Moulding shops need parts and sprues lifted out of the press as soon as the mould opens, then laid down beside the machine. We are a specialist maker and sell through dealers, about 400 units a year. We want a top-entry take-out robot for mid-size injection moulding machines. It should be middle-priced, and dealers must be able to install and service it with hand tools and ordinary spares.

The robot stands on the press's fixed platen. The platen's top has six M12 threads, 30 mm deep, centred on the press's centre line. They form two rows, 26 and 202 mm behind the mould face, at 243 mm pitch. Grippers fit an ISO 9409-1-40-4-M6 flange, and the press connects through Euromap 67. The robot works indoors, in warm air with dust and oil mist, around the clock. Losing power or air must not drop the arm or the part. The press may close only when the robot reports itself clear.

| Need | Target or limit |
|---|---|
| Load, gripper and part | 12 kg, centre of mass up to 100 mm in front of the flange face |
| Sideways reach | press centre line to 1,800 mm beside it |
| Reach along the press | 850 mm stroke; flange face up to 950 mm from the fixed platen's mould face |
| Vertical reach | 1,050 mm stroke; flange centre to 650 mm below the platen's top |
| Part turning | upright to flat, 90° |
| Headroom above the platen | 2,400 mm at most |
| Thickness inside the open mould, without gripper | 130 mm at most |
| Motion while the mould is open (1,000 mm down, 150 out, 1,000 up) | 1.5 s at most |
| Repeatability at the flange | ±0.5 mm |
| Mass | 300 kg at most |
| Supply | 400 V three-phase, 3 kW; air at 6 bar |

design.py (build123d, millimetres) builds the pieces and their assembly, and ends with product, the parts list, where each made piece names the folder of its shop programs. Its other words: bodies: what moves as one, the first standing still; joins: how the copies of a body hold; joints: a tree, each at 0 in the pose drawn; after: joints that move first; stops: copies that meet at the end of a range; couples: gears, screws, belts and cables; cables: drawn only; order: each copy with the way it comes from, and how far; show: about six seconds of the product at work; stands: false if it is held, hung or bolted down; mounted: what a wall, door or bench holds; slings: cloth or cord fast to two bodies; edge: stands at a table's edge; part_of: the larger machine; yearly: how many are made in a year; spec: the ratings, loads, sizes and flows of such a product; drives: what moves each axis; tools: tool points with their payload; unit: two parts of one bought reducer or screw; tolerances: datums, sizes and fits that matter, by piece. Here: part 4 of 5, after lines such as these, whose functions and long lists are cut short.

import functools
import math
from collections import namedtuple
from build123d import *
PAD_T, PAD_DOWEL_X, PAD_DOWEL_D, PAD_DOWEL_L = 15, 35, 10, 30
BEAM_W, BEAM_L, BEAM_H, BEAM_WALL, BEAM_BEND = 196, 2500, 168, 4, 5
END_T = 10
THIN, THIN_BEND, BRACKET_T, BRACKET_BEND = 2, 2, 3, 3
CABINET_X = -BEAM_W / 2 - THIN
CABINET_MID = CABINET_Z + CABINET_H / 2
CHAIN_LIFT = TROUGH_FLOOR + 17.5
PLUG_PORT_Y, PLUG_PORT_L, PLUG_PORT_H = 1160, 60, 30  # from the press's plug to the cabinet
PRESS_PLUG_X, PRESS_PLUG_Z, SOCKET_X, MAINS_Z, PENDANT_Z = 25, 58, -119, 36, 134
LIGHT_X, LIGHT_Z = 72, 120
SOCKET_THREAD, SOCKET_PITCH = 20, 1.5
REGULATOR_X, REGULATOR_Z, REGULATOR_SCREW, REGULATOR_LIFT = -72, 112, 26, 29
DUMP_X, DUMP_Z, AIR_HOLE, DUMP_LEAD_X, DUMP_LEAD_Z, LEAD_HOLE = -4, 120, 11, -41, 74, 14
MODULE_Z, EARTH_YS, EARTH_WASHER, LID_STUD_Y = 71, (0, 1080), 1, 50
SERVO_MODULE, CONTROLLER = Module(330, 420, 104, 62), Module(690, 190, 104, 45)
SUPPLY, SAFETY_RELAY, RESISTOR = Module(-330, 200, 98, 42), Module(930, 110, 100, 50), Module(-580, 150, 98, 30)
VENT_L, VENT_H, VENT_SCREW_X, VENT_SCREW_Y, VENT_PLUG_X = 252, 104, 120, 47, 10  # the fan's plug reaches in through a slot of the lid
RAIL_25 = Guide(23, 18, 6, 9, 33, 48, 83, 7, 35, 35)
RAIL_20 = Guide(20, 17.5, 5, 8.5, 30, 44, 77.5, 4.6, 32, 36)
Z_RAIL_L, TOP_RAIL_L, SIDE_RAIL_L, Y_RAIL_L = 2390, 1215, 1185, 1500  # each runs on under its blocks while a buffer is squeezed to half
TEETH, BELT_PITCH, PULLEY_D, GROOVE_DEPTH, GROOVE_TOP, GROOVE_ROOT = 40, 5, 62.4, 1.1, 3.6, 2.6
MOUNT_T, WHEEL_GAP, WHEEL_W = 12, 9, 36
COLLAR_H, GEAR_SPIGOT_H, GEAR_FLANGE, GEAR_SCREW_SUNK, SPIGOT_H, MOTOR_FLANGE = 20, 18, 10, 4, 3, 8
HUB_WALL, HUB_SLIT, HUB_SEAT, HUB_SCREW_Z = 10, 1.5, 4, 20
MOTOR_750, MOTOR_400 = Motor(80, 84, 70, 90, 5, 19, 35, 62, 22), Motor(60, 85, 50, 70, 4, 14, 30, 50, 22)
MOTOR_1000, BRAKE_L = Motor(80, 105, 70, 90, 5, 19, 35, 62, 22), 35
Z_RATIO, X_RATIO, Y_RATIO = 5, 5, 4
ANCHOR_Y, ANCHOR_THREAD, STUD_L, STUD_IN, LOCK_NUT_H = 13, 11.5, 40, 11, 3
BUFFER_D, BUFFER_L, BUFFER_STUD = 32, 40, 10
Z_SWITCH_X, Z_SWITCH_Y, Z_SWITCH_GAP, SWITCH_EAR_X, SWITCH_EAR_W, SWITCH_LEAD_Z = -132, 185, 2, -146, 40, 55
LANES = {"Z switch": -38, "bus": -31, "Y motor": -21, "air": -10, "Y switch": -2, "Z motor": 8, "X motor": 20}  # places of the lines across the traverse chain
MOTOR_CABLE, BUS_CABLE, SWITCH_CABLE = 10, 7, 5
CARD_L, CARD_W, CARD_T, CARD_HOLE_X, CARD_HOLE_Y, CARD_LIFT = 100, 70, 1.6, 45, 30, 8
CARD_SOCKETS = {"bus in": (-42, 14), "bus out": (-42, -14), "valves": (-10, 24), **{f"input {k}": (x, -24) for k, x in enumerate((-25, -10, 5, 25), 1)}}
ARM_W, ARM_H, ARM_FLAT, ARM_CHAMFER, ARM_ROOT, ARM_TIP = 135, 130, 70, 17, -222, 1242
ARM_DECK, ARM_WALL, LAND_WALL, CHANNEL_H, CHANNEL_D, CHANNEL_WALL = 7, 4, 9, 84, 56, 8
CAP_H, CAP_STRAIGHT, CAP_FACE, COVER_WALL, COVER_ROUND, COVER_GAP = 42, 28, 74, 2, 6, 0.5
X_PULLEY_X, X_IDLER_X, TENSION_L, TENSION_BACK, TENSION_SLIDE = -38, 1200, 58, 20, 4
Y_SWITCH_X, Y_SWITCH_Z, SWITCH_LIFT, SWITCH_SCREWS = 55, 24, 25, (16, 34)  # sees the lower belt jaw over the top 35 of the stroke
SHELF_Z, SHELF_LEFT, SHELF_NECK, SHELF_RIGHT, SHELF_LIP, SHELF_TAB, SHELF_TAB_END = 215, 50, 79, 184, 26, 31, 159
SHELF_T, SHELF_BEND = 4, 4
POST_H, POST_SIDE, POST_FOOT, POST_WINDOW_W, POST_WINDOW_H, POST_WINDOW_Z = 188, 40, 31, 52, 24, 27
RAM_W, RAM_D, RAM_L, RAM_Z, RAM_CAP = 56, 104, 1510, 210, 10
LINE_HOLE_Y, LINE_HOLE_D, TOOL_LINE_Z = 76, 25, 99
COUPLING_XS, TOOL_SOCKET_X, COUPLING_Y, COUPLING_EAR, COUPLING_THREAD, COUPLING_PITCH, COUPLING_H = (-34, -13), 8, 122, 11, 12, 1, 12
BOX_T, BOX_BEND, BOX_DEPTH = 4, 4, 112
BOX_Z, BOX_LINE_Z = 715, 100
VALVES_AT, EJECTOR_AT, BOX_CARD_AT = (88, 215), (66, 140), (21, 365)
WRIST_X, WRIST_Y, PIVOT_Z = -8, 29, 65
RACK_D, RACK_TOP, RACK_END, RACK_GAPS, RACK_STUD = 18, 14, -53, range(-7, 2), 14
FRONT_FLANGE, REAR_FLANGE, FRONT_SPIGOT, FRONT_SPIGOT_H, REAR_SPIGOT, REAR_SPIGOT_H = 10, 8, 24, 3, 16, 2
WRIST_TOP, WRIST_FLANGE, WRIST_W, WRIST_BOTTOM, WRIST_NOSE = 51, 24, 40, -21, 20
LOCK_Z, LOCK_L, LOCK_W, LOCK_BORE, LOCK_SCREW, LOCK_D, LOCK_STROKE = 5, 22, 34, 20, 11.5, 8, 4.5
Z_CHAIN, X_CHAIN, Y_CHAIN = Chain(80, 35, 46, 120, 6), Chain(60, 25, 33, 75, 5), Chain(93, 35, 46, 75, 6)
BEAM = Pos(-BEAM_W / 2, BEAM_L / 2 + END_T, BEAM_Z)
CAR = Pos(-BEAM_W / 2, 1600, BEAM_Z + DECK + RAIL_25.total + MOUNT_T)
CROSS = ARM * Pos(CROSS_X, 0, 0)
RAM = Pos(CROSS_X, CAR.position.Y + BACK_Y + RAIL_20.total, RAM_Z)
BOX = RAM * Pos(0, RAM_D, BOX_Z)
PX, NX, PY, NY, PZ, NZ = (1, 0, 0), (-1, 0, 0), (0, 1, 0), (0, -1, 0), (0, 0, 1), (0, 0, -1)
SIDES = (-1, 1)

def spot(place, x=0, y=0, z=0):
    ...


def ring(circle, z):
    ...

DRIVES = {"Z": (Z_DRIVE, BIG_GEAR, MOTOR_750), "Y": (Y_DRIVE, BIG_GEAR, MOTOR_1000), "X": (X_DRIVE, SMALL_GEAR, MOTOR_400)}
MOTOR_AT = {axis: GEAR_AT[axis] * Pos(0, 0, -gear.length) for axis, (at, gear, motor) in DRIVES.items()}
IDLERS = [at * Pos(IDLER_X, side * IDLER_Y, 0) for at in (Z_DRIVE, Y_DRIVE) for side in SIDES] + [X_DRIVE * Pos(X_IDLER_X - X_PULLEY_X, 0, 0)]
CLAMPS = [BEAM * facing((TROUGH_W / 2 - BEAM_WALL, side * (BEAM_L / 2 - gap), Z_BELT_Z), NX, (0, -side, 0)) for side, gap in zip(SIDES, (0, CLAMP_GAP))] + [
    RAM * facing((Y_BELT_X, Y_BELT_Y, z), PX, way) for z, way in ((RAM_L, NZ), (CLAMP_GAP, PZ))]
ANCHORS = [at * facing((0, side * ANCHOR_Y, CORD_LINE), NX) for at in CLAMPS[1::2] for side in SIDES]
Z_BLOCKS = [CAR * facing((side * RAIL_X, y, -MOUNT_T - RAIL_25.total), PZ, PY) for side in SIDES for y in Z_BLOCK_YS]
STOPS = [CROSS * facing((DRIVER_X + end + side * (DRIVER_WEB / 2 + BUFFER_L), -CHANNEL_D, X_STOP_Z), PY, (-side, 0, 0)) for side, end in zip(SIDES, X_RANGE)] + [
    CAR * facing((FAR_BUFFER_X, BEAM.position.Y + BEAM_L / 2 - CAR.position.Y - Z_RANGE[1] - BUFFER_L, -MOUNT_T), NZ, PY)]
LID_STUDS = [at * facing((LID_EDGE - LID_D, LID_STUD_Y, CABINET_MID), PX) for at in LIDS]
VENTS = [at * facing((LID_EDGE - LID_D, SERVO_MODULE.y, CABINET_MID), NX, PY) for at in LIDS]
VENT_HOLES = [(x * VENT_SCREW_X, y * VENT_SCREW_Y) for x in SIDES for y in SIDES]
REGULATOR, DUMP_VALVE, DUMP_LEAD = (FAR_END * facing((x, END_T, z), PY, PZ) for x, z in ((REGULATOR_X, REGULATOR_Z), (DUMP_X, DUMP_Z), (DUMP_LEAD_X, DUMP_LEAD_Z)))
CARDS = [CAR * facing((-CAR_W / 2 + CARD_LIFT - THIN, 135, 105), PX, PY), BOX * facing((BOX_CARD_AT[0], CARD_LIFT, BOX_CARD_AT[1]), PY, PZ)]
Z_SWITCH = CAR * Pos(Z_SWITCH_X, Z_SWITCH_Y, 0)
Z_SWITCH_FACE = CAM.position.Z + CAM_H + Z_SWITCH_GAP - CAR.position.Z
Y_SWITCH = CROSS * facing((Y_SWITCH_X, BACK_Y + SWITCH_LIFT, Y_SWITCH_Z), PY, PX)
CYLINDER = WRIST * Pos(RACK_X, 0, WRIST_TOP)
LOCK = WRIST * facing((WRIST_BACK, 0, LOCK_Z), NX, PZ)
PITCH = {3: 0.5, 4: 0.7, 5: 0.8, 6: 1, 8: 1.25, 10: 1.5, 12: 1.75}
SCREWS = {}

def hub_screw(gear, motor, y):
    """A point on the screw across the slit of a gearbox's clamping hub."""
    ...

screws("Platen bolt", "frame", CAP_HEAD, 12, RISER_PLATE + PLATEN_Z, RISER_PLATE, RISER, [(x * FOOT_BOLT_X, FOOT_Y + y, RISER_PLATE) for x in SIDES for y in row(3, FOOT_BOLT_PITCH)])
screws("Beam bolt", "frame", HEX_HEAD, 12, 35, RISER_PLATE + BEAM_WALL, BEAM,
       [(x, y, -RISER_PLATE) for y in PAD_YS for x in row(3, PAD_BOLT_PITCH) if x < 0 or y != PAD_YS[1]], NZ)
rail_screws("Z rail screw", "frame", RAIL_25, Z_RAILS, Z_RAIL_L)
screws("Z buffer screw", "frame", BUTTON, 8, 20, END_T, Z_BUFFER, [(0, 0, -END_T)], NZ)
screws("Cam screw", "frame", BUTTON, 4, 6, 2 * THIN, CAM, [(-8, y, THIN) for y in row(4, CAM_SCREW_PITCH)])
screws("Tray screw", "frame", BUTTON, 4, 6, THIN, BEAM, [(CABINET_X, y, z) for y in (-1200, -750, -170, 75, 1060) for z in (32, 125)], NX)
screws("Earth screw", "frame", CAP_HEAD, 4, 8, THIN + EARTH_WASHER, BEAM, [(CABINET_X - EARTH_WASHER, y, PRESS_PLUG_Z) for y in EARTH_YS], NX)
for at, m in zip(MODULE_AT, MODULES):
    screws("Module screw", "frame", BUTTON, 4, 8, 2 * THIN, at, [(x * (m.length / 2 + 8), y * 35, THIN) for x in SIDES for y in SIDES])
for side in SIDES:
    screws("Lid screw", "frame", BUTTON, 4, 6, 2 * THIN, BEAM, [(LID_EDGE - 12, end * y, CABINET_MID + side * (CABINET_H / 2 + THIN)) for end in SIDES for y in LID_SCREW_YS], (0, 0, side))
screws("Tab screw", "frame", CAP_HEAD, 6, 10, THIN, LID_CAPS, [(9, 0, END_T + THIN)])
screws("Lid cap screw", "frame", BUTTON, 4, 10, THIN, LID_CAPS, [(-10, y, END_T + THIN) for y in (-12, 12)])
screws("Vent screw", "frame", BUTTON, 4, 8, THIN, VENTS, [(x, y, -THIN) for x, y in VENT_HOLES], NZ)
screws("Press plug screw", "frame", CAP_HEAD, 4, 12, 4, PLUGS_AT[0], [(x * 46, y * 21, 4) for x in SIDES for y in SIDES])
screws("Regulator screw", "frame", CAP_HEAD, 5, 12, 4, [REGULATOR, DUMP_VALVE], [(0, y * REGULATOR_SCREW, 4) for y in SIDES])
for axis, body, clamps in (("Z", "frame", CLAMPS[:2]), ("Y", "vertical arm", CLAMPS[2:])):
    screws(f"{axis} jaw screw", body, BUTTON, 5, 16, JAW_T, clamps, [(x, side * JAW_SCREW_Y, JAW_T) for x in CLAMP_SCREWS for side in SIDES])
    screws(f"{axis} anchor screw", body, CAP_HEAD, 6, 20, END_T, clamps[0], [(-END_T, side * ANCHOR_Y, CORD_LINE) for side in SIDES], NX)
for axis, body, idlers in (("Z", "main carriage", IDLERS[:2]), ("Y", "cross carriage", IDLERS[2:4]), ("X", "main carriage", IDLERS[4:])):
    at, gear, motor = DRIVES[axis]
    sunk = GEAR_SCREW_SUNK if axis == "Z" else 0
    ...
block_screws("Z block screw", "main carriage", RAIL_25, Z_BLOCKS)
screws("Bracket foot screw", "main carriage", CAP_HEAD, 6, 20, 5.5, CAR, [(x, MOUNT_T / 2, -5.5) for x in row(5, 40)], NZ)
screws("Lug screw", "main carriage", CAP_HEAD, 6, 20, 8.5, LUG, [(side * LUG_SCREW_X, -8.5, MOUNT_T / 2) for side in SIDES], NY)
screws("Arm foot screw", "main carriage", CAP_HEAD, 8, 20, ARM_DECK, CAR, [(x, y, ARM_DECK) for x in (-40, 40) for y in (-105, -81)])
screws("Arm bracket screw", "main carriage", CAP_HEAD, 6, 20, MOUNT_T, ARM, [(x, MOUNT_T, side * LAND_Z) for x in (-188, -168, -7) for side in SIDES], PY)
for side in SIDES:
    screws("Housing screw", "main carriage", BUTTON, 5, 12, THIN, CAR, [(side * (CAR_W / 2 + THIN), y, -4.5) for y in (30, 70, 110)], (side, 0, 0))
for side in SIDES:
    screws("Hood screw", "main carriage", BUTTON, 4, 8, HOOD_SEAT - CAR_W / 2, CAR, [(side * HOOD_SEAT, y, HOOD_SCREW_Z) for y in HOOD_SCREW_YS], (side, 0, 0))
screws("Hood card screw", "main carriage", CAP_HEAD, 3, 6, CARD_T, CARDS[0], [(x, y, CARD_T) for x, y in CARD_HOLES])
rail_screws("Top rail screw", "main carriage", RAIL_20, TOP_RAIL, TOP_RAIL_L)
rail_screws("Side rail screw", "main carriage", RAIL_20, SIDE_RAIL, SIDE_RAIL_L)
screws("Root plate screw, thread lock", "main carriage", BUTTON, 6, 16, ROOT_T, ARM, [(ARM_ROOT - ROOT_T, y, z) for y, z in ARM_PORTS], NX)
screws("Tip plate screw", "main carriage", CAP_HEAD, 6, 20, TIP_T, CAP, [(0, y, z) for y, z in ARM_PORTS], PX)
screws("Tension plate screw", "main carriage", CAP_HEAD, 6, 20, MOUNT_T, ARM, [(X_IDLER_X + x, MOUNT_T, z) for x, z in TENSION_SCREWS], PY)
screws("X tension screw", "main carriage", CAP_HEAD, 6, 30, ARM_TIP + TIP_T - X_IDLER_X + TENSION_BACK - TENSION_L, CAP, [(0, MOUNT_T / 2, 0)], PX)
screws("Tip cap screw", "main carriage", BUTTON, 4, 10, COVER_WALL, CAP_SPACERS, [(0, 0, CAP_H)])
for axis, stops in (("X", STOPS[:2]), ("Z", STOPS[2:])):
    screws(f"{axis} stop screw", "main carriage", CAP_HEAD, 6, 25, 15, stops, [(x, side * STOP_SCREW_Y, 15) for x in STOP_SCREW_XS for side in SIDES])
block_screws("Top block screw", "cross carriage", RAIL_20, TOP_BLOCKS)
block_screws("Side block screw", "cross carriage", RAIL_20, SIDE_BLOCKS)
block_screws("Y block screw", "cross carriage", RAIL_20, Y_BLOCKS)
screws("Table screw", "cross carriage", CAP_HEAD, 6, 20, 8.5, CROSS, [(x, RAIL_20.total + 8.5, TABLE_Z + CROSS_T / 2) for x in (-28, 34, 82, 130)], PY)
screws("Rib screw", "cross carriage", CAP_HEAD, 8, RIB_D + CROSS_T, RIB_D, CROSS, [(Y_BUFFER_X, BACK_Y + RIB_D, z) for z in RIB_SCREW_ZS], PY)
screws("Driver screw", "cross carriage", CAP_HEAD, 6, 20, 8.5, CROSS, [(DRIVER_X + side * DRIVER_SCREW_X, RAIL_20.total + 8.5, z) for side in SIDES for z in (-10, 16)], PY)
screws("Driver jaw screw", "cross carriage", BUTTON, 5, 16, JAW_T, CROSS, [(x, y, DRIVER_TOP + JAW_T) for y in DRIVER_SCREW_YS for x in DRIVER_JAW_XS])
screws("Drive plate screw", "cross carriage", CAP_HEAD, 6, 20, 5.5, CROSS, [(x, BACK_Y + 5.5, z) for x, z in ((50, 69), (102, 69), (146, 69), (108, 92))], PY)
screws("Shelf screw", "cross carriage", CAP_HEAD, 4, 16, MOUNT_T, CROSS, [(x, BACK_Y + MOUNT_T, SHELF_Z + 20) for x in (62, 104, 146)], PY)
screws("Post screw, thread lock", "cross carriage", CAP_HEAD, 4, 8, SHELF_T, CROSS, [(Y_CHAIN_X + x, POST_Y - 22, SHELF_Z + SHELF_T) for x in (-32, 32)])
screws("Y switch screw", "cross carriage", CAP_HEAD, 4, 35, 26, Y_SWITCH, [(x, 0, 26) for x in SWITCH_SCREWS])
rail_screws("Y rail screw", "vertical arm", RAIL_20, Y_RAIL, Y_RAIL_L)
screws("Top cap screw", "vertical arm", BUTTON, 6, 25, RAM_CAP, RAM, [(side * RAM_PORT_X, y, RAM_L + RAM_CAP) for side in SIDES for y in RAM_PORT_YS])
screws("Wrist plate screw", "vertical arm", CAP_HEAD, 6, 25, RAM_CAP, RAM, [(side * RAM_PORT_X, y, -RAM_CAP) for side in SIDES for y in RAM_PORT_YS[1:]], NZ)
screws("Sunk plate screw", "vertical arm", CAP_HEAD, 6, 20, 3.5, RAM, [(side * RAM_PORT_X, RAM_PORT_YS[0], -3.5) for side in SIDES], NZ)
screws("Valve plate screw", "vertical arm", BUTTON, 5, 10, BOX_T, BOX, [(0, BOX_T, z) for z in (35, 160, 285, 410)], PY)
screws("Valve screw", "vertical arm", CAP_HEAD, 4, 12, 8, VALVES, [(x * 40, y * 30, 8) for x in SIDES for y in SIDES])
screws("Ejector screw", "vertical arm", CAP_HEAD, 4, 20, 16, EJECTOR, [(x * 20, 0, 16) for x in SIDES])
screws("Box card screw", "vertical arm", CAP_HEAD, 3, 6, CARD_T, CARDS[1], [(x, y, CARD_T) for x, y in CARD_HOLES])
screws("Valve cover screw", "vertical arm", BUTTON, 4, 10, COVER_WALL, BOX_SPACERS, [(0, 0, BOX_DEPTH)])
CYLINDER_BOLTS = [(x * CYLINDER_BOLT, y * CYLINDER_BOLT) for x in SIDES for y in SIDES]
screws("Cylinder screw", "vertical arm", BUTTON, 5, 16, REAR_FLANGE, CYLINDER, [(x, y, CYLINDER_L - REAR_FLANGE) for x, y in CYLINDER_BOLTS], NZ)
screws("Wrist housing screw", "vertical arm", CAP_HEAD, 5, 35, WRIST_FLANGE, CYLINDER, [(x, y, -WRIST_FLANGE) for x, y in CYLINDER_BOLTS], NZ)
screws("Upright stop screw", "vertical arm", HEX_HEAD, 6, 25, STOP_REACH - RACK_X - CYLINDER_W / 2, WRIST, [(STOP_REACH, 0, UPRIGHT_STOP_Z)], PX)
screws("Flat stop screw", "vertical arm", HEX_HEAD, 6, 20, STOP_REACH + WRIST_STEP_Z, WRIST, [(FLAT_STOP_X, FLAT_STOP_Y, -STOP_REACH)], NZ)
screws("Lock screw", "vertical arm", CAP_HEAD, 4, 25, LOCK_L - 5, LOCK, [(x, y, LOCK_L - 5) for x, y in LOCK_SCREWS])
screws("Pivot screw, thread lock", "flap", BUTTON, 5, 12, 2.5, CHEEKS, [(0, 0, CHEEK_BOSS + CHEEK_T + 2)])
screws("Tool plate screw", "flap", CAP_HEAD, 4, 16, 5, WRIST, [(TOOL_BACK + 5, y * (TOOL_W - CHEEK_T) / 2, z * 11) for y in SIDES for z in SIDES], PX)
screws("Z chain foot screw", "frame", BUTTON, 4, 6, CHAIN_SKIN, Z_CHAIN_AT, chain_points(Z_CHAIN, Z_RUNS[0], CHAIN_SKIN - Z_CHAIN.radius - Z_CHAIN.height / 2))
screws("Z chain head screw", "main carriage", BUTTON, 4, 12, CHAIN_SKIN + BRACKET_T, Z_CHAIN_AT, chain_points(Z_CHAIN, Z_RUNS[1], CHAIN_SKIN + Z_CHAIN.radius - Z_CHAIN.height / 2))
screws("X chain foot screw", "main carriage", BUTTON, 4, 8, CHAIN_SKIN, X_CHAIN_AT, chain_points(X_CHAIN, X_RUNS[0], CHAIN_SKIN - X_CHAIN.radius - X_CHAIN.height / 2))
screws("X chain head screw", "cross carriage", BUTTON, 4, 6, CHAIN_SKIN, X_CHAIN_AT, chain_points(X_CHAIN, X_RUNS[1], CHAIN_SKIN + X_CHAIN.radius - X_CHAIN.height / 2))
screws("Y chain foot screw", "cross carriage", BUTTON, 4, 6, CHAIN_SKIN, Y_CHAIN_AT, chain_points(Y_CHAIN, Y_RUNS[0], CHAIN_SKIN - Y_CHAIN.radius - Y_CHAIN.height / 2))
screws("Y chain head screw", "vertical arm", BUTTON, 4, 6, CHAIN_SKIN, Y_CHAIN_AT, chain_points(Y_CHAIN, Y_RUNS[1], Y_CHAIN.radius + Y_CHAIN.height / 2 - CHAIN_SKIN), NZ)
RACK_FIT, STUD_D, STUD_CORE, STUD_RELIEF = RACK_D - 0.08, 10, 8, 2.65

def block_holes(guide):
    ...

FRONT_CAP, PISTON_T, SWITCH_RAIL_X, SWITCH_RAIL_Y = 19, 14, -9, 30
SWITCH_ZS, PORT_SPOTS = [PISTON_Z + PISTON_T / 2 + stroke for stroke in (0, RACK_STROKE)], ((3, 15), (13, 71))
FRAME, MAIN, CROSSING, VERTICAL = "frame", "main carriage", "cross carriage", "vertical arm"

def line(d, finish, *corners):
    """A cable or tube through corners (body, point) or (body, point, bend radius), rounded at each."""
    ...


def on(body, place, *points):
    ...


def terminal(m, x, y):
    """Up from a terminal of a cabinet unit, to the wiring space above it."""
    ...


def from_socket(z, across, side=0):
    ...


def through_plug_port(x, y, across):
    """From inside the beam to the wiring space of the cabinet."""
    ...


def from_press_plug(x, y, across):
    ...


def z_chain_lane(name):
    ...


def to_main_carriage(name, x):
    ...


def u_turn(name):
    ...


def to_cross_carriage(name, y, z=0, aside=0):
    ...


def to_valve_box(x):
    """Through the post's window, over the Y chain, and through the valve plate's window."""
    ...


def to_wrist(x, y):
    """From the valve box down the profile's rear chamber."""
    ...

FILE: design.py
def to_tool_ear(x, z, reach, end_x):
    """Out of the profile's back, and down to the wrist plate's rear ear."""
    return on(VERTICAL, RAM, (x, COUPLING_Y + reach, TOOL_LINE_Z + z), (x, COUPLING_Y + reach, 66), (end_x, COUPLING_Y, 38), (end_x, COUPLING_Y, COUPLING_H))


WIRE_Z, CHAIN_TOP, SHELF_LINE = 145, ARM_H + BRACKET_T + Z_CHAIN.height / 2, SHELF_Z + X_CHAIN.height / 2
BLACK, TUBE = "black rubber", "dark grey plastic"
card_pad = lambda k, socket: (MAIN if k == 0 else VERTICAL, spot(CARDS[k], *CARD_SOCKETS[socket], CARD_T + 6))
CABLES = [
    line(9, BLACK, *from_socket(MAINS_Z, -150), *terminal(SERVO_MODULE, -150, 180)[::-1]),  # mains
    line(3, "green plastic", *on(FRAME, BEAM, (SOCKET_X, BEAM_L / 2, MAINS_Z - 7), (SOCKET_X, 1180, MAINS_Z - 7), (-125, EARTH_YS[1], PRESS_PLUG_Z), (CABINET_X - 5, EARTH_YS[1], PRESS_PLUG_Z))),  # earth
    *[line(3, "green plastic", *on(FRAME, BEAM, (CABINET_X - 5, EARTH_YS[0], PRESS_PLUG_Z), (-122, EARTH_YS[0], PRESS_PLUG_Z)), *on(FRAME, at, (0, 0, 28), (0, 0, 10))) for at in LID_STUDS],  # to the lids
    line(6, BLACK, *terminal(SERVO_MODULE, -130, -195), *terminal(SUPPLY, -130, 70)[::-1]),  # mains to the 24 V supply
    line(5, BLACK, *terminal(SUPPLY, -112, -60), *terminal(CONTROLLER, -112, -70)[::-1]),  # 24 V
    line(3, BLACK, *on(FRAME, VENTS[1], (VENT_PLUG_X, 7, -THIN - 4), (VENT_PLUG_X, WIRE_Z - CABINET_MID, -THIN - 4)), *terminal(SUPPLY, -128, -VENT_PLUG_X)[::-1]),  # filter fan
    line(5, BLACK, *terminal(CONTROLLER, -122, -40), *terminal(SERVO_MODULE, -122, 140)[::-1]),  # drive bus and 24 V
    line(6, BLACK, *terminal(SERVO_MODULE, -118, -180), *terminal(RESISTOR, -118, 40)[::-1]),  # brake chopper
    line(6, BLACK, *terminal(SAFETY_RELAY, -138, -40), *terminal(SERVO_MODULE, -138, 100)[::-1]),  # stop command at once, torque off 0.3 s later; two channels each
    line(5, BLACK, *terminal(SAFETY_RELAY, -112, -40), *terminal(CONTROLLER, -112, 70)[::-1]),  # 24 V, and the state of the safety circuit
    line(5, BLACK, *from_socket(PENDANT_Z, -128, -3), *terminal(SAFETY_RELAY, -128, 30)[::-1]),  # the pendant's stop button and enabling switch
    line(5, BLACK, *from_socket(PENDANT_Z, -108, 3), *terminal(CONTROLLER, -108, 15)[::-1]),  # the pendant's data and 24 V
    line(4, BLACK, *on(FRAME, BEAM, (LIGHT_X, BEAM_L / 2, LIGHT_Z), (LIGHT_X, PLUG_PORT_Y - 20, LIGHT_Z)), *through_plug_port(LIGHT_X, -20, -120), *terminal(CONTROLLER, -120, 50)[::-1]),  # status light
    line(9, BLACK, *from_press_plug(12, -8, -138), *terminal(CONTROLLER, -138, 30)[::-1]),  # the press's cycle signals
    line(7, BLACK, *from_press_plug(-12, 5, -144), *terminal(SAFETY_RELAY, -144, 42)[::-1]),  # the press's guard and stop in; the robot's stop and mould area free out
    line(5, BLACK, *on(FRAME, DUMP_VALVE, (-18, 0, 36), (DUMP_LEAD_Z - DUMP_Z, 0, 36)), *on(FRAME, DUMP_LEAD, (0, 0, 36)),
         *on(FRAME, BEAM, (DUMP_LEAD_X, 1225, DUMP_LEAD_Z)), *through_plug_port(DUMP_LEAD_X, 18, -120), *terminal(SAFETY_RELAY, -120, 15)[::-1]),  # dump valve and its pressure switch
    line(MOTOR_CABLE, BLACK, *terminal(SERVO_MODULE, -144, -40), *to_main_carriage("Z motor", -144), *on(MAIN, CAR, (LANES["Z motor"], -45, CHAIN_TOP)),
         *on(MAIN, MOTOR_AT["Z"], (0, 95, 22 - MOTOR_750.length), (0, 52, 22 - MOTOR_750.length))),
    line(MOTOR_CABLE, BLACK, *terminal(SERVO_MODULE, -155, 20), *to_main_carriage("X motor", -155), *on(MAIN, CAR, (LANES["X motor"], -30, CHAIN_TOP), (X_PULLEY_X + BEAM_W / 2, 40, CHAIN_TOP)),
         *on(MAIN, MOTOR_AT["X"], (0, CHAIN_TOP - ARM_H / 2, 22 - MOTOR_400.length), (0, 42, 22 - MOTOR_400.length))),
    line(MOTOR_CABLE, BLACK, *terminal(SERVO_MODULE, -133, -100), *to_main_carriage("Y motor", -133), *u_turn("Y motor"), *to_cross_carriage("Y motor", -95),
         *on(CROSSING, CROSS, (58, -95, SHELF_LINE)), *on(CROSSING, MOTOR_AT["Y"], (49.5, 46, 20 - MOTOR_1000.length - BRAKE_L), (11, 46, 20 - MOTOR_1000.length - BRAKE_L))),
    line(BUS_CABLE, BLACK, *terminal(CONTROLLER, -132, 0), *to_main_carriage("bus", -132), *on(MAIN, CAR, (LANES["bus"], -30, CHAIN_TOP), (-84, 50, 120)), card_pad(0, "bus in")),
    line(BUS_CABLE, BLACK, card_pad(0, "bus out"), *on(MAIN, CAR, (-84, 68, 75), (LANES["bus"], 32, ARM_H / 2 - 9)), *to_cross_carriage("bus", -86, -9),
         *on(CROSSING, CROSS, (86, -86, SHELF_LINE), (86, -45, SHELF_Z + POST_WINDOW_Z)), *to_valve_box(86), *on(VERTICAL, BOX, (35, 55, 323)), card_pad(1, "bus in")),
    line(8, TUBE, *on(FRAME, REGULATOR, (0, 20, REGULATOR_LIFT)), *on(FRAME, DUMP_VALVE, (REGULATOR_Z - DUMP_Z, -20, REGULATOR_LIFT))),  # regulator to dump valve
    line(8, TUBE, *on(FRAME, BEAM, (DUMP_X, BEAM_L / 2 + END_T, DUMP_Z), (DUMP_X, 1100, DUMP_Z), (LANES["air"], 900, CHAIN_LIFT)), *z_chain_lane("air")[1:],
         *u_turn("air"), *to_cross_carriage("air", -76), *on(CROSSING, CROSS, (100, -76, SHELF_LINE), (100, -35, SHELF_Z + POST_WINDOW_Z)),
         *to_valve_box(100), *on(VERTICAL, BOX, (100, 20, 275), (100, 20, VALVES_AT[1] + 35))),
    line(SWITCH_CABLE, BLACK, *terminal(SAFETY_RELAY, -122, -25), *to_main_carriage("Z switch", -122), *on(MAIN, CAR, (LANES["Z switch"], -45, CHAIN_TOP), (-68, -10, CHAIN_TOP), (-68, 24, CHAIN_TOP), (-68, 70, SWITCH_LEAD_Z),
         (-68, Z_SWITCH_Y, SWITCH_LEAD_Z)), *on(MAIN, Z_SWITCH, (0, 0, SWITCH_LEAD_Z), (0, 0, 30))),
    line(3, BLACK, *on(MAIN, Z_SWITCH, (0, 0, 30), (0, 0, SWITCH_LEAD_Z + 3)), *on(MAIN, CAR, (-78, Z_SWITCH_Y, SWITCH_LEAD_Z + 3), (-72, 160, 110)), card_pad(0, "input 4")),  # its state, for the display
    line(SWITCH_CABLE, BLACK, *terminal(SAFETY_RELAY, -130, -10), *to_main_carriage("Y switch", -130), *u_turn("Y switch"), *to_cross_carriage("Y switch", -68, 10, -14),
         *on(CROSSING, CROSS, (112, -68, SHELF_LINE), (112, -68, 270), (175, -50, 270), (192, 25, 270), (175, 25, Y_SWITCH_Z), (175, 88, Y_SWITCH_Z)), *on(CROSSING, Y_SWITCH, (42, 0, 18))),
    line(5, BLACK, card_pad(1, "valves"), *on(VERTICAL, BOX, (45, 40, 355), (62, 40, 290), (64, 40, VALVES_AT[1] + 30))),  # valves
    line(4, BLACK, card_pad(1, "input 3"), *on(VERTICAL, BOX, (-3, 70, 370), (20, 70, 250), (66, 70, EJECTOR_AT[1]), (66, BOX_T + 34, EJECTOR_AT[1]))),  # vacuum switch
    line(6, TUBE, *on(VERTICAL, BOX, (76, 18, VALVES_AT[1] - 35), (76, 26, EJECTOR_AT[1] + 12))),  # air to the ejector
    *[line(6, TUBE, *on(VERTICAL, BOX, (54, 22, z), (x + WRIST_X, 45, z)), *to_wrist(x + WRIST_X, 2), (VERTICAL, spot(CYLINDER, x, LINE_HOLE_Y - 2 - WRIST_Y, port + 4.5)))
      for (x, port), z in zip(PORT_SPOTS, (205, 220))],
    line(4, TUBE, *on(VERTICAL, BOX, (54, 22, 235), (0, 45, 235)), *to_wrist(0, -7), *on(VERTICAL, RAM, (0, LINE_HOLE_Y + 7, -30), (-41, 84, -80), (-41, 84, PIVOT_Z + LOCK_Z - RAM_Z),
         (-41, WRIST_Y + LOCK_W / 2, PIVOT_Z + LOCK_Z - RAM_Z))),  # lock
    *[line(6, TUBE, *on(VERTICAL, BOX, start, (6 * side, 54, start[2]), (6 * side, 54, BOX_LINE_Z - 5), (6 * side, -24, BOX_LINE_Z - 5)),
           *on(VERTICAL, RAM, (6 * side, RAM_D - 24, TOOL_LINE_Z - 2)), *to_tool_ear(6 * side, -2, 0, x))
      for side, start, x in zip(SIDES, ((54, 22, 192), (39, 12, EJECTOR_AT[1] + 4)), COUPLING_XS)],  # gripper air and vacuum to the tool
    line(3, BLACK, card_pad(1, "input 4"), *on(VERTICAL, BOX, (-3, 45, BOX_CARD_AT[1] + CARD_SOCKETS["input 4"][0]), (5, 45, 280)), *to_wrist(5, 8)[:2],
         *on(VERTICAL, RAM, (5, 68, 300), (12, 70, 240), (12, 88, 190), (0, 89, 150), (0, 89, TOOL_LINE_Z + 6)), *to_tool_ear(0, 6, 8, TOOL_SOCKET_X)),  # the gripper's part switch
    *[line(3, BLACK, card_pad(1, socket), *on(VERTICAL, BOX, (-3, 45, BOX_CARD_AT[1] + CARD_SOCKETS[socket][0]), (lane, 45, 280)), *to_wrist(lane, 8)[:2],
           *on(VERTICAL, CYLINDER, (lane - WRIST_X, LINE_HOLE_Y - 8 - WRIST_Y, z + 8), (SWITCH_RAIL_X, SWITCH_RAIL_Y, z + 8))) for z, socket, lane in zip(SWITCH_ZS, ("input 2", "input 1"), (-3, 1))],
    line(3, BLACK, *on(VERTICAL, CYLINDER, (SWITCH_RAIL_X, SWITCH_RAIL_Y, SWITCH_ZS[0] - 8), (SWITCH_RAIL_X, 44, SWITCH_ZS[0] - 8), (-41, 44, -10)), *on(VERTICAL, LOCK, (10, 44, 16), (10, LOCK_W / 2, 16))),  # lock switch
]


# ------------------------------------------------------------------ pieces
def made(material, finish):
    return {"material": material, "finish": finish}


def bought(name, grams, material, finish, *threads):
    return {"bought": name, "grams": grams, "material": material, "finish": finish, **({"threads": list(threads)} if threads else {})}


def thread(d, start, end, male=False, pitch=None):
    return {"male": male, "d": d, "pitch": pitch or PITCH[d], "from": list(start), "to": list(end)}


def block_threads(guide):
    return [thread(guide.screw, (x, y, guide.total), (x, y, guide.total - 8)) for x, y in block_holes(guide)]


def spacer_threads(length, stud):
    return thread(4, (0, 0, 0), (0, 0, -stud), male=True), thread(4, (0, 0, length), (0, 0, length - 10))


def drive_pieces(axis, ratio, motor_name, motor_grams, gear_grams):
    at, gear, motor = DRIVES[axis]
    reducer = f"planetary gearbox size {gear.size}, {ratio}:1, taper roller output bearings for {gear.radial} N at mid-shaft"
    holes = [thread(gear.screw, p, (*p[:2], -GEAR_FLANGE)) for p in ring(gear.circle, 0)] + [thread(motor.screw, p, (*p[:2], 10 - gear.length)) for p in ring(motor.circle, -gear.length)]
    return {f"{axis} gearbox": bought(reducer, 0.76 * gear_grams, STEEL, "aluminium", *holes),
            f"{axis} gearbox output": bought(reducer, 0.14 * gear_grams, STEEL, "steel", thread(gear.end_screw, (0, 0, gear.shaft_l), (0, 0, gear.shaft_l - 19))),
            f"{axis} gearbox input": bought(reducer, 0.1 * gear_grams, STEEL, "steel", thread(5, hub_screw(gear, motor, -HUB_SLIT / 2), hub_screw(gear, motor, -12))),
            f"{axis} motor": bought(motor_name, 0.72 * motor_grams, STEEL, BLACK_PAINT), f"{axis} rotor": bought(motor_name, 0.28 * motor_grams, STEEL, "steel")}


S235, DC01, STEEL, ALU, EXTRUDED, ALU_SHEET = "mild steel S235", "steel DC01", "steel C45", "aluminium 6061-T6", "aluminium 6063-T6", "aluminium 5052-H32"
WHITE, BLACK_PAINT, BLACK_PLASTIC, GREY = "#e9e9e7 paint", "#141414 paint", "#111111 plastic", "#585858 paint"
BLACK_ANODISED, GREY_ANODISED = "#161616 anodised", "#505050 anodised"
MADE = {
    **{name: made(S235, WHITE) for name in ("Riser foot", "Riser front", "Riser back", "Riser head", "Beam shell", "Beam trough", "Rail bed", "Beam pad", "Near end plate", "Far end plate")},
    **{name: made(DC01, WHITE) for name in ("Near tray", "Far tray", "Cabinet lid", "Cap tab", "Rear housing", "Front housing")},
    "Z chain bracket": made(DC01, BLACK_PAINT), **{name: made(S235, BLACK_PAINT) for name in ("Chain shelf", "Chain post")},
    "Switch cam": made(DC01, "zinc steel"), "Belt jaw": made(S235, "blackened steel"), "Driver jaw": made(S235, "blackened steel"),
    **{name: made(ALU, "aluminium") for name in ("Carriage plate", "Carriage lug", "Arm bracket", "Tension plate", "Cross table", "Cross plate", "Y rib", "Belt driver", "Idler roller", "X idler", "Idler spacer",
                                                 "Drive pulley", "X pulley", "Stop block", "Top cap", "Wrist plate")},
    **{name: made(ALU, BLACK_ANODISED) for name in ("Drive plate", "Belt clamp", "Wrist housing", "Flap cheek")},
    "Tool plate": made(ALU, GREY_ANODISED), "Demoulding arm": made(EXTRUDED, WHITE), "Vertical profile": made(EXTRUDED, WHITE),
    "Root plate": made(ALU_SHEET, WHITE), "Tip plate": made(ALU, BLACK_PAINT), "Valve plate": made(ALU_SHEET, GREY),
    **{name: made(STEEL, "blackened steel") for name in ("Wrist rack", "Idler axle")}, "Pivot shaft": made(STEEL, "steel"), "Wrist pinion": made("alloy steel 42CrMo4", "steel"),
    "Hood": made("ABS", "#7c111d plastic"), "Tip cap": made("ABS", BLACK_PLASTIC), "Valve cover": made("ABS", BLACK_PLASTIC), "Lid cap": made("acetal (POM)", BLACK_PLASTIC),
    "IO card": made("FR4", "green"),
}
Y_MOTOR = "AC servo motor 400 V 1000 W, 3.2 N m, absolute encoder, with spring brake 4 N m"
Z_BELT, Y_BELT = (f"toothed belt AT5, 32 wide, high-flex steel cord, open, {length} long" for length in (2615, 1625))
FLIP_CYLINDER = "flanged air cylinder, 50 bore, 35 stroke, 6 bar, with two throttles, two piloted check valves and two switches"
WRIST_LOCK = "locking air cylinder, 20 bore, spring extended, hardened taper bolt, with switch"
BOUGHT = {
    **drive_pieces("Z", Z_RATIO, "AC servo motor 400 V 750 W, 2.4 N m, absolute encoder", 2400, 2700),

    **drive_pieces("X", X_RATIO, "AC servo motor 400 V 400 W, 1.3 N m, absolute encoder", 1300, 1400), **drive_pieces("Y", Y_RATIO, Y_MOTOR, 2900, 2700),
    "Y brake": bought(Y_MOTOR, 650, STEEL, "aluminium"), "Y encoder": bought(Y_MOTOR, 150, ALU, BLACK_PAINT),
    "Z rail": bought(f"profile rail size 25, {Z_RAIL_L} long", 6360, STEEL, "steel"), "Z block": bought("ball block size 25, low, caged balls, 27 kN", 400, STEEL, "steel", *block_threads(RAIL_25)),
    **{name: bought(f"profile rail size 20, {length} long", round(2.2 * length), STEEL, "steel") for name, length in (("Top rail", TOP_RAIL_L), ("Side rail", SIDE_RAIL_L), ("Y rail", Y_RAIL_L))},
    **{name: bought("ball block size 20, caged balls", 300, STEEL, "steel", *block_threads(RAIL_20)) for name in ("X block", "Y block")},
    "Z belt": bought(Z_BELT, 260, "TPU", BLACK), "Z belt loop": bought(Z_BELT, 25, "TPU", BLACK), "Y belt": bought(Y_BELT, 160, "TPU", BLACK), "Y belt loop": bought(Y_BELT, 25, "TPU", BLACK),
    "X belt": bought("toothed belt AT5, 25 wide, steel cord, open, 2675 long", 220, "TPU", BLACK),
    "Z chain": bought("energy chain 80 x 35, 46 pitch, radius 120, with end brackets and tie combs", 1300, "PA6-GF30", BLACK_PLASTIC),
    "X chain": bought("energy chain 60 x 25, 33 pitch, radius 75, with end brackets and tie combs", 500, "PA6-GF30", BLACK_PLASTIC),
    "Y chain": bought("energy chain 93 x 35, 46 pitch, radius 75, with end brackets and tie combs", 850, "PA6-GF30", BLACK_PLASTIC),
    "Z buffer": bought("polyurethane buffer 25 x 70, M8 insert", 45, "TPU", BLACK, thread(8, (0, 0, 0), (0, 0, 14))),
    "Buffer": bought("polyurethane buffer 32 x 40, M8 stud", 45, "TPU", BLACK, thread(8, (0, 0, 0), (0, 0, -BUFFER_STUD), male=True)),
    "Servo module": bought("three-axis servo drive 400 V, 3 kVA, safe stop 1, safe torque off, short-circuit braking, brake chopper, brake output, mains fuses", 4200, ALU, "dark grey paint"),
    "Brake resistor": bought("brake resistor 150 ohm, with thermal switch", 450, ALU, "aluminium"),
    "Controller": bought("robot controller 24 V, 4 ms cycle, with press interface", 900, ALU, "dark grey paint"),
    "Power supply": bought("power supply 400 V to 24 V, 5 A", 900, ALU, "aluminium"), "Safety relay": bought("configurable safety relay 24 V, two-channel inputs, instant and 0.3 s delayed contacts", 400, "PC", "yellow plastic"),
    "Press plug": bought("Euromap 67 socket, 50 pins, keyed", 180, ALU, "grey paint"),
    **{name: bought(kind, grams, "PA6", BLACK_PLASTIC, *[thread(4, (x, y, 0), (x, y, 8)) for x, y in VENT_HOLES])
       for name, kind, grams in (("Vent filter", "filter cover 252 x 104, with mat", 130), ("Filter fan", "filter fan 252 x 104, with mat and 80 fan, 24 V 3 W", 330))},
    **{name: bought(f"{kind}, keyed, M20", 50, "brass", "nickel", thread(SOCKET_THREAD, (0, 0, 0), (0, 0, -END_T), True, SOCKET_PITCH))
       for name, kind in (("Mains socket", "mains socket 400 V 16 A"), ("Pendant socket", "pendant socket, 12 pins"))},
    "Status light": bought("status light, green, blue and red, 24 V 1 W, M20", 25, "PC", "white plastic", thread(SOCKET_THREAD, (0, 0, 0), (0, 0, -END_T), True, SOCKET_PITCH)),
    "Filter regulator": bought("filter regulator G1/4, 6 bar", 260, ALU, "grey paint"),
    "Dump valve": bought("two-channel dump valve G1/4 with soft start, 24 V 2 W, vents when off, with pressure switch", 320, ALU, "grey paint"),
    "Valve terminal": bought("valve terminal, four 5/2 valves, 24 V 1 W, the gripper's with two coils and a piloted check valve", 480, ALU, "aluminium"), "Vacuum ejector": bought("venturi ejector with check valve and vacuum switch, 24 V", 60, ALU, BLACK_PAINT),
    **{name: bought(kind, 22, "brass", "nickel", thread(COUPLING_THREAD, (0, 0, -RAM_CAP), (0, 0, COUPLING_H), True, COUPLING_PITCH))
       for name, kind in (("Tool coupling", "bulkhead union M12 x 1, push-in at both ends, 6 tube"), ("Tool socket", "panel socket M12, 4 pins, keyed"))},
    "Flip cylinder": bought(FLIP_CYLINDER, 420, ALU, BLACK_ANODISED, *[thread(5, (x, y, 0), (x, y, FRONT_FLANGE)) for x, y in CYLINDER_BOLTS]),
    "Cylinder switch": bought(FLIP_CYLINDER, 1, "PA6", BLACK_PLASTIC),
    "Flip piston": bought(FLIP_CYLINDER, 170, STEEL, "steel", thread(STUD_D, (0, 0, RACK_TOP - WRIST_TOP), (0, 0, RACK_TOP - WRIST_TOP + RACK_STUD + 3))),
    "Wrist lock": bought(WRIST_LOCK, 60, ALU, BLACK_ANODISED), "Lock bolt": bought(WRIST_LOCK, 24, STEEL, "steel"),
    "Z switch": bought("inductive safety switch M12, two channels, 4 range, 24 V", 40, "brass", "nickel", thread(12, (0, 0, 20), (0, 0, Z_SWITCH_FACE), True, 1)),
    "Y switch": bought("inductive safety switch, block form, two channels, 10 range, 24 V", 50, "PA6", BLACK_PLASTIC),
    "Blanking plug": bought("rubber blanking plug for a 25 hole", 26, "rubber EPDM", BLACK),
    "Cap spacer": bought("hexagon spacer M4 x 40", 12, STEEL, "zinc steel", *spacer_threads(CAP_H - COVER_WALL, 6)),
    "Switch spacer": bought("hexagon spacer M4 x 25", 7, STEEL, "zinc steel", *spacer_threads(SWITCH_LIFT, 6)),
    "Cover spacer": bought("hexagon spacer M4 x 110", 36, STEEL, "zinc steel", *spacer_threads(BOX_DEPTH - COVER_WALL, BOX_T)),
    "Pulley key": bought("parallel key DIN 6885 A 6 x 6 x 28", 7.5, STEEL, "steel"), "X pulley key": bought("parallel key DIN 6885 A 5 x 5 x 22", 4.1, STEEL, "steel"),
    "Pivot key": bought("parallel key DIN 6885 A 5 x 5 x 16", 2.9, STEEL, "steel"),
    "End plate grommet": bought("grommet for a 14 hole in a 10 wall", 1, "rubber EPDM", BLACK), "Housing grommet": bought("grommet for a 14 hole in a 2 wall", 0.5, "rubber EPDM", BLACK),
    "Profile grommet": bought("grommet for a 25 hole in a 5 wall", 1.3, "rubber EPDM", BLACK),
    "Box grommet": bought("grommet for a 25 hole in a 9 wall", 1.9, "rubber EPDM", BLACK), "Wrist grommet": bought("grommet for a 25 hole in a 10 wall", 2, "rubber EPDM", BLACK),
    "Cable entry": bought("split cable entry 130 x 24, six ways, with strain relief", 23, "rubber EPDM", BLACK),
    **{f"{name} edge guard": bought(f"rubber edge guard for a {wall} wall, cut to {length} long", round(0.015 * length), "rubber EPDM", BLACK)
       for name, wall, length in (("Beam", BEAM_WALL, 165), ("Trough", BEAM_WALL, 295), ("Arm", ARM_DECK, 220), ("Post", SHELF_T, 140),
                                  ("Bracket", MOUNT_T, 160), ("Channel", CHANNEL_WALL, 160))},
    "Idler washer": bought("washer 8.4 x 20 x 3", 6, STEEL, "zinc steel"), "Pulley washer": bought("hardened washer 8.4 x 28 x 3", 13, STEEL, "zinc steel"),
    **{name: bought("washer 5.3 x 20 x 2", 4.5, STEEL, "blackened steel") for name in ("X pulley washer", "Pivot washer")},
    **{f"{name} bearing {ring_name}": {"bought": f"BEARING {size}"} for name, size in (("Idler", 6002), ("Wrist", 6902)) for ring_name in ("inner", "outer")},
    "Clinch nut": {"bought": "CLINCH M4"}, "Earth stud": {"bought": "STUD M4x10"}, "Earth nut": {"bought": "ISO4032 M4"}, "Earth washer": bought("serrated washer DIN 6798 A 4.3", 0.2, STEEL, "zinc steel"),
    "Tension stud, thread lock": {"bought": f"ROD M6x{STUD_L}", "finish": "zinc steel"}, "Lock nut": {"bought": "ISO4035 M6"}, "Beam dowel": {"bought": f"ISO2338 {PAD_DOWEL_D}x{PAD_DOWEL_L}"},
    "Tension nut": {"bought": "ISO4032 M6"}, "Switch nut": {"bought": "ISO4035 M12x1"}, "Dowel": {"bought": "ISO2338 6x20"}, "Card standoff": {"bought": "STANDOFF M3x8"},
    **{name: {"bought": f"{s.kind} M{s.d}x{s.length}", "finish": "zinc steel" if any(word in name for word in ("rail", "Lid", "Z buffer", "Z anchor")) else "blackened steel"} for name, s in SCREWS.items()},
}
BOUGHT["Platen bolt"]["hosted"] = True


def copies(name, *numbers):
    return [f"{name}-{k}" for k in numbers or range(1, len(SCREWS[name].seats) + 1)]


def ones(*names):
    return [f"{name}-1" for name in names]


def span(name, first, last):
    return copies(name, *range(first, last + 1))


def axle_set(k):
    return [f"Idler axle-{k}", f"Idler spacer-{k}", f"Idler washer-{k}", *span("Idler bearing inner", 2 * k - 1, 2 * k)]


ROLLERS = span("Idler roller", 1, 4) + ["X idler-1"]
IDLER_NAMES = ("Z idler 1", "Z idler 2", "Y idler 1", "Y idler 2", "X idler")
PULLEY_SETS = {"Z": ones("Drive pulley", "Pulley key", "Pulley washer"), "Y": ["Drive pulley-2", "Pulley key-2", "Pulley washer-2"], "X": ones("X pulley", "X pulley key", "X pulley washer")}
CLINCHED = {"Near tray": copies("Clinch nut", 1, 2, 3, 7, 8, 9, 17, 18), "Far tray": copies("Clinch nut", 4, 5, 6, 10, 11, 12, 19, 20),
            "Front housing": span("Clinch nut", 13, 14), "Rear housing": span("Clinch nut", 15, 16)}
STUDS = "Tension stud, thread lock"
CARRIER = {"Z": MAIN, "X": MAIN, "Y": CROSSING}
# each energy chain stands under one of its two links, and each belt loop under the link that carries its pulley
BODIES = {
    FRAME: ["Riser foot-1"],
    MAIN: [*ones("Carriage plate", "Carriage lug", "Arm bracket", "Rear housing", "Front housing", "Hood", "Z chain bracket", "IO card", "Z switch", "Z gearbox", "Z motor", "X gearbox", "X motor",
                 "Z belt loop", "X belt", "Z chain", "Demoulding arm", "Root plate", "Tip plate", "Tip cap", "Tension plate", "Top rail", "Side rail", "Arm edge guard", "Channel edge guard", "Bracket edge guard", "Housing grommet"),
           *span("Z block", 1, 4), *span("Card standoff", 1, 4), *span("Clinch nut", 13, 16), *span("Stop block", 1, 3), *span("Buffer", 1, 3), *axle_set(1), *axle_set(2), *axle_set(5),
           *[c for name in ("Dowel", "Blanking plug", "Switch nut", "Cap spacer") for c in span(name, 1, 2)]],
    CROSSING: [*ones("Cross table", "Cross plate", "Y rib", "Belt driver", "Driver jaw", "Drive plate", "Chain shelf", "Chain post", "Y switch", "Y gearbox", "Y motor", "Y brake", "Y encoder", "Y belt loop", "X chain", "Y chain"),
               "Post edge guard-1", *span("Switch spacer", 1, 2), *span("X block", 1, 4), *span("Y block", 1, 2), *span("Dowel", 3, 8), *axle_set(3), *axle_set(4)],
    VERTICAL: [*ones("Vertical profile", "Y rail", "Y belt", "Top cap", "Wrist plate", "Valve plate", "Valve cover", "Valve terminal", "Vacuum ejector", "Box grommet", "Wrist grommet",
                     "Profile grommet", "Tool socket", "Wrist housing", "Flip cylinder", "Wrist lock"), "IO card-2", *span("Card standoff", 5, 8), *span("Buffer", 4, 5), *span("Lock nut", 3, 6),
               *[c for name in ("Cover spacer", "Tool coupling", "Cylinder switch", "Wrist bearing outer") for c in span(name, 1, 2)],
               *[c for name in ("Belt clamp", "Belt jaw", "Tension nut", STUDS) for c in span(name, 3, 4)]],
    "flap": [*ones("Wrist pinion", "Pivot shaft", "Pivot key", "Tool plate"), *[c for name in ("Flap cheek", "Pivot washer", "Wrist bearing inner") for c in span(name, 1, 2)]],
    "rack": ones("Wrist rack", "Flip piston"), "bolt": ones("Lock bolt"),
    **{f"{axis} pulley": [*PULLEY_SETS[axis], f"{axis} gearbox output-1"] for axis in DRIVES},
    **{f"{axis} rotor": ones(f"{axis} rotor", f"{axis} gearbox input") for axis in DRIVES},
    **{name: [ROLLERS[k], *span("Idler bearing outer", 2 * k + 1, 2 * k + 2)] for k, name in enumerate(IDLER_NAMES)},
}
for name, s in SCREWS.items():
    BODIES[s.body] += copies(name)


# ------------------------------------------------------------------ order of assembly
def way_of(place, sign=1):
    return [round(sign * v, 4) for v in Plane(place).z_dir]


def put(names, way=None, travel=120):
    names = [names if names[0] == "@" or names[-1].isdigit() else names + "-1"] if isinstance(names, str) else names
    return {"put": names, **({"from": list(way), "travel": travel} if way else {})}


def tighten(*names, beyond=2):
    steps = []
    for name in names:
        ways = {}
        for copy, seat in zip(copies(name), SCREWS[name].seats):
            ways.setdefault(tuple(way_of(seat)), []).append(copy)
        steps += [put(some, way, SCREWS[name].length + beyond) for way, some in ways.items()]
    return steps


def aside(name, steps, way, travel=120):
    return [{"group": name, "steps": steps}, put("@" + name, way, travel)]


def laid(*names):
    return {"put": ones(*names), "in_place": "threaded"}


def fit_gearbox(axis):
    out, (wheel, key, washer) = way_of(DRIVES[axis][0]), PULLEY_SETS[axis]
    return [put(ones(f"{axis} gearbox", f"{axis} gearbox output", f"{axis} gearbox input"), way_of(DRIVES[axis][0], -1), 60), *tighten(f"{axis} gearbox screw"),
            put(key, Plane(DRIVES[axis][0]).x_dir, 8), put(wheel, out, 60), put(washer, out, 25), *tighten(f"{axis} pulley screw, thread lock")]


def fit_motor(axis, *more):
    return [put(ones(f"{axis} motor", f"{axis} rotor", *more), way_of(DRIVES[axis][0], -1), 40), *tighten(f"{axis} motor screw"), *tighten(f"{axis} hub screw", beyond=40)]


def fit_idler(k):
    out, back = way_of(IDLERS[k - 1]), way_of(IDLERS[k - 1], -1)
    rings = lambda n: [f"Idler bearing inner-{n}", f"Idler bearing outer-{n}"]
    return [*aside(IDLER_NAMES[k - 1], [put(ROLLERS[k - 1]), put(rings(2 * k - 1), back, 15), put(f"Idler axle-{k}", back, 50), put(f"Idler spacer-{k}", out, 30),
                                        put(rings(2 * k), out, 15)], out, 20), put(f"Idler washer-{k}", out, 10)]


def fit_belt(axis, first):
    pair, side, out = (first, first + 1), way_of(CLAMPS[first - 1]), way_of(ANCHORS[first - 1])
    return [put(copies("Belt clamp", *pair), side, 30), *tighten(f"{axis} anchor screw"), put(copies("Lock nut", *pair), side, 30), put(copies(STUDS, *pair), out, 45),
            put(copies("Tension nut", *pair), out, 15), laid(f"{axis} belt", f"{axis} belt loop"), put(copies("Belt jaw", *pair), side, 15), *tighten(f"{axis} jaw screw")]


def fit_tray(name):
    return aside(name.lower(), [put(name), put(CLINCHED[name][:3], PZ, 10), put(CLINCHED[name][3:], NZ, 10)], NX)


def fit_lid(k):
    return aside(f"lid {k}", [put(f"Cabinet lid-{k}"), put(f"Earth stud-{k}", NX, 15), put(f"Earth nut-{k}", PX, 15),
                              put(("Vent filter", "Filter fan")[k - 1], NX, 30), put(span("Vent screw", 4 * k - 3, 4 * k), PX, 10)], NX)


def fit_z_guide(k):
    """A rail comes with its two blocks on it."""
    return aside(f"Z guide {k}", [put(f"Z rail-{k}"), put(f"Z block-{2 * k - 1}", NY, 1500), put(f"Z block-{2 * k}", PY, 900)], PZ)


def z_rail_screws():
    """The blocks are pushed along for the screws under them."""
    step, = tighten("Z rail screw")
    covered = [copy for copy, seat in zip(step["put"], SCREWS["Z rail screw"].seats) if any(abs(seat.position.Y - at.position.Y) < RAIL_25.block_l / 2 + 6 for at in Z_BLOCKS)]
    return [{**step, "put": [copy for copy in step["put"] if copy not in covered]}, {**step, "put": covered, "aside": {copy: [0, 400, 0] for copy in span("Z block", 1, 4)}}]


def fit_stop(k):
    return aside(f"stop {k}", [put(f"Stop block-{k}"), put(f"Buffer-{k}", Plane(STOPS[k - 1]).x_dir, 15)], way_of(STOPS[k - 1]), 60)


RISER_STEPS = [put("Riser foot"), put("Riser front", PX), put("Riser back", NX), put("Riser head", PZ), *tighten("Platen bolt"), put(span("Beam dowel", 1, 2), PZ, 20)]
BEAM_STEPS = [put("Beam shell"), put(span("Beam pad", 1, 3), PZ, 180), *[{"put": [f"Rail bed-{k}"], "path": [[-6 * side, 0, 0], [0, 0, 60]]} for k, side in enumerate(SIDES, 1)],
              put("Beam trough", PZ), put("Near end plate", NY), put("Far end plate", PY)]
CARRIAGE_STEPS = [put("Carriage plate"), *fit_stop(3), *tighten("Z stop screw"), put(span("Dowel", 1, 2), PZ, 25), *fit_gearbox("Z"),
                  put("Arm bracket", PZ), *tighten("Bracket foot screw"), put("Bracket edge guard", PY, 20), *fit_idler(1), *fit_idler(2), *tighten("Z idler screw"),
                  put("Z switch", PZ, 70), put("Switch nut-1", PZ, 40), put("Switch nut-2", NZ, 30)]
ARM_STEPS = [put("Demoulding arm"), put("Channel edge guard", PY, 20), put("Arm edge guard", PZ, 15), put("Top rail", PZ), put("Side rail", PY), *tighten("Top rail screw", "Side rail screw"),
             *fit_stop(1), *fit_stop(2), *tighten("X stop screw"), put("X block-4", PX, 700), put("X block-3", NX, 700), put("Root plate", NX), *tighten("Root plate screw, thread lock")]
CROSS_STEPS = [put("Cross plate"), put(span("Y block", 1, 2), PY), *tighten("Y block screw"), put("Belt driver", NY), *tighten("Driver screw"), put(copies("Dowel", 3, 4, 7, 8), PY, 25),
               put(span("Dowel", 5, 6), NY, 25)]
RAM_STEPS = [put("Vertical profile"), put("Y rail", NY), *tighten("Y rail screw"), put("Profile grommet", PY, 20), *aside("top cap", [put("Top cap"), put("Buffer-5", NZ, 15)], PZ), *tighten("Top cap screw")]
BOX_STEPS = [put("Valve plate"), put(span("Card standoff", 5, 8), NY, 15), put(span("Cover spacer", 1, 2), PY, 15), put(ones("Valve terminal", "Vacuum ejector"), PY), *tighten("Valve screw", "Ejector screw")]
PLATE_STEPS = [put("Wrist plate"), put([*span("Tool coupling", 1, 2), "Tool socket-1"], NZ, 25), put("Wrist grommet", NZ, 20), put("Buffer-4", PZ, 15)]
# a straight key reaches the cylinder's screws through the holes of its front flange, before the housing is put on
WRIST_STEPS = [*aside("flip cylinder", [put([*ones("Flip cylinder", "Flip piston"), *span("Cylinder switch", 1, 2)]), put("Wrist rack", NZ, 20)], NZ),
               *[{"put": [copy], "path": [[0, 0, -18], [x, y, 0]]} for copy, (x, y) in zip(copies("Cylinder screw"), CYLINDER_BOLTS)], put("Wrist housing", NZ), *tighten("Wrist housing screw"),
               put("Lock nut-5", PX, 20), put("Lock nut-6", NZ, 20), *tighten("Upright stop screw", "Flat stop screw"),
               put("Wrist pinion", PX, 60), *aside("pivot", [put("Pivot shaft"), put("Pivot key", PX, 10)], PY, 70),
               *[put(names, way, 30) for k, way in ((1, NY), (2, PY)) for names in ([f"Wrist bearing inner-{k}", f"Wrist bearing outer-{k}"], f"Flap cheek-{k}", f"Pivot washer-{k}")],
               *tighten("Pivot screw, thread lock"), put("Tool plate", PX), *tighten("Tool plate screw"), put(ones("Wrist lock", "Lock bolt"), NX, 40), *tighten("Lock screw")]
ORDER = [
    *RISER_STEPS, *aside("beam", BEAM_STEPS, PZ), *tighten("Beam bolt"), *fit_z_guide(1), *fit_z_guide(2), *z_rail_screws(),
    put("Z buffer", PZ, 60), *tighten("Z buffer screw"), put("End plate grommet", PY, 20),
    put(ones("Cable entry", "Beam edge guard"), NX, 15), put("Trough edge guard", PX, 15), *fit_tray("Near tray"), *fit_tray("Far tray"), *tighten("Tray screw"), put("Switch cam", PZ), *tighten("Cam screw"),
    put(span("Earth washer", 1, 2), NX, 10), *tighten("Earth screw"), put(ones("Servo module", "Controller", "Power supply", "Safety relay", "Brake resistor"), NX), *tighten("Module screw"),
    put(ones("Press plug", "Mains socket", "Pendant socket", "Status light", "Filter regulator", "Dump valve"), PY, 40), *tighten("Press plug screw", "Regulator screw"),
    *aside("main carriage", CARRIAGE_STEPS, PZ), *tighten("Z block screw"), *fit_motor("Z"), *fit_belt("Z", 1), *fit_gearbox("X"),
    *aside("arm", ARM_STEPS, NY), *tighten("Arm foot screw", "Arm bracket screw"), put("Carriage lug", NY), *tighten("Lug screw"), *fit_motor("X"),
    *aside("tensioner", [put("Tension plate"), *fit_idler(5), *tighten("X idler screw")], PY, 70), *tighten("Tension plate screw"), laid("X belt"),
    put("Tip plate", PX), *tighten("Tip plate screw", "X tension screw"), put(span("Cap spacer", 1, 2), PX, 15),
    *aside("cross carriage", CROSS_STEPS, PY), *tighten("Side block screw"), {"put": ["Driver jaw-1"], "path": [[0, 0, 2], [-100, 0, 0], [0, 90, 0]]}, *tighten("Driver jaw screw", beyond=30),
    put("X block-2", NX, 720), put("X block-1", NX, 620), put("Y rib", PY), *tighten("Rib screw"),
    put("Cross table", NY), *tighten("Table screw", "Top block screw"), put(span("Switch spacer", 1, 2), PY, 15), put("Y switch", PY), *tighten("Y switch screw"),
    put("Drive plate", PY), *tighten("Drive plate screw"), *fit_gearbox("Y"), *fit_idler(3), *fit_idler(4), *tighten("Y idler screw"), *fit_motor("Y", "Y brake", "Y encoder"),
    put("Chain shelf", PZ), *tighten("Shelf screw"), put("Chain post", PZ), *tighten("Post screw, thread lock"), put("Post edge guard", PY, 15),
    *aside("vertical arm", RAM_STEPS, PZ, 800), *aside("wrist plate", PLATE_STEPS, NZ), *tighten("Wrist plate screw", "Sunk plate screw"), *fit_belt("Y", 3),
    *WRIST_STEPS,
    *aside("valve box", BOX_STEPS, PY), *tighten("Valve plate screw"), put("Box grommet", PY, 20), put("IO card-2", PY, 30), *tighten("Box card screw"),
    put("Z chain bracket", PZ), put("Z chain", PZ, 300), *tighten("Z chain foot screw", "Z chain head screw", beyond=90), laid("X chain"), *tighten("X chain foot screw", "X chain head screw", beyond=40),
    put("Y chain", PZ, 650), *tighten("Y chain foot screw", "Y chain head screw", beyond=50),
    *aside("front housing", [put("Front housing"), put(CLINCHED["Front housing"], PX, 10), put(span("Card standoff", 1, 4), NX, 15), put("IO card", PX, 30), *tighten("Hood card screw"), put(span("Blanking plug", 1, 2), NY, 20),
                             put("Housing grommet", NX, 10)], PZ, 250),
    *aside("rear housing", [put("Rear housing"), put(CLINCHED["Rear housing"], NX, 10)], PZ, 250), *tighten("Housing screw"),
    put("Hood", PZ, 200), put("Tip cap", PX, 60), put("Valve cover", PY), *tighten("Hood screw", "Tip cap screw", "Valve cover screw"),
    *fit_lid(1), *fit_lid(2), *tighten("Lid screw"), put(span("Lid cap", 1, 2), NX, 40), put("Cap tab-1", NY, 20), put("Cap tab-2", PY, 20), *tighten("Tab screw", "Lid cap screw"),
]


# ------------------------------------------------------------------ product
def joint(name, kind, on_body, moves, place, axis=None, limits=None):
    return {"name": name, "type": kind, "on": on_body, "moves": moves, "at": list(place.position), "axis": list(axis or way_of(place)), **({"range": list(limits)} if limits else {})}


BELT_RATIO = -360 / (TEETH * BELT_PITCH)
RATIOS = {"Z": Z_RATIO, "X": X_RATIO, "Y": Y_RATIO}
product = {
    "name": "Cartesian take-out robot for injection moulding machines",
    "yearly": 400,
    "pieces": {**{name: {"folder": name.lower().replace(" ", "_"), **piece} for name, piece in MADE.items()}, **BOUGHT},
    "bodies": BODIES,
    "joins": [
        *[[a, b, "weld"] for a in ones("Riser foot", "Riser head") for b in ones("Riser front", "Riser back")], ["Riser front-1", "Riser back-1", "weld"],  # MAG fillet and butt welds
        *[[bed, b, "weld"] for bed in span("Rail bed", 1, 2) for b in ones("Beam shell", "Beam trough")],  # MAG plug and stitch welds
        *[[a, "Beam shell-1", "weld"] for a in span("Beam pad", 1, 3) + ones("Near end plate", "Far end plate")],
        *[[ring_copy, wheel, "press"] for k, wheel in enumerate(ROLLERS) for ring_copy in span("Idler bearing outer", 2 * k + 1, 2 * k + 2)],
        *[[ring_copy, "Wrist housing-1", "press"] for ring_copy in span("Wrist bearing outer", 1, 2)],
        *[[f"Dowel-{k}", "Carriage plate-1" if k < 3 else "Cross plate-1", "press"] for k in range(1, 9)], *[[dowel, "Riser head-1", "press"] for dowel in span("Beam dowel", 1, 2)],
        *[[f"Card standoff-{k}", "Front housing-1" if k < 5 else "Valve plate-1", "press"] for k in range(1, 9)],
        *[[plug, "Front housing-1", "snap"] for plug in span("Blanking plug", 1, 2)],
        *[ones(liner, wall) + ["snap"] for liner, wall in (("Box grommet", "Vertical profile"), ("Wrist grommet", "Wrist plate"), ("Cable entry", "Beam shell"), ("Beam edge guard", "Beam shell"),
                                                           ("Trough edge guard", "Beam trough"), ("Arm edge guard", "Demoulding arm"), ("Post edge guard", "Chain post"),
                                                           ("Bracket edge guard", "Arm bracket"), ("Channel edge guard", "Demoulding arm"), ("End plate grommet", "Far end plate"),
                                                           ("Housing grommet", "Front housing"), ("Profile grommet", "Vertical profile"))],
        *[[nut, f"{sheet}-1", "press"] for sheet, nuts in CLINCHED.items() for nut in nuts], *[[f"Earth stud-{k}", f"Cabinet lid-{k}", "press"] for k in (1, 2)],
        *[[f"{axis} gearbox input-1", f"{axis} rotor-1", "clamp"] for axis in DRIVES],
    ],
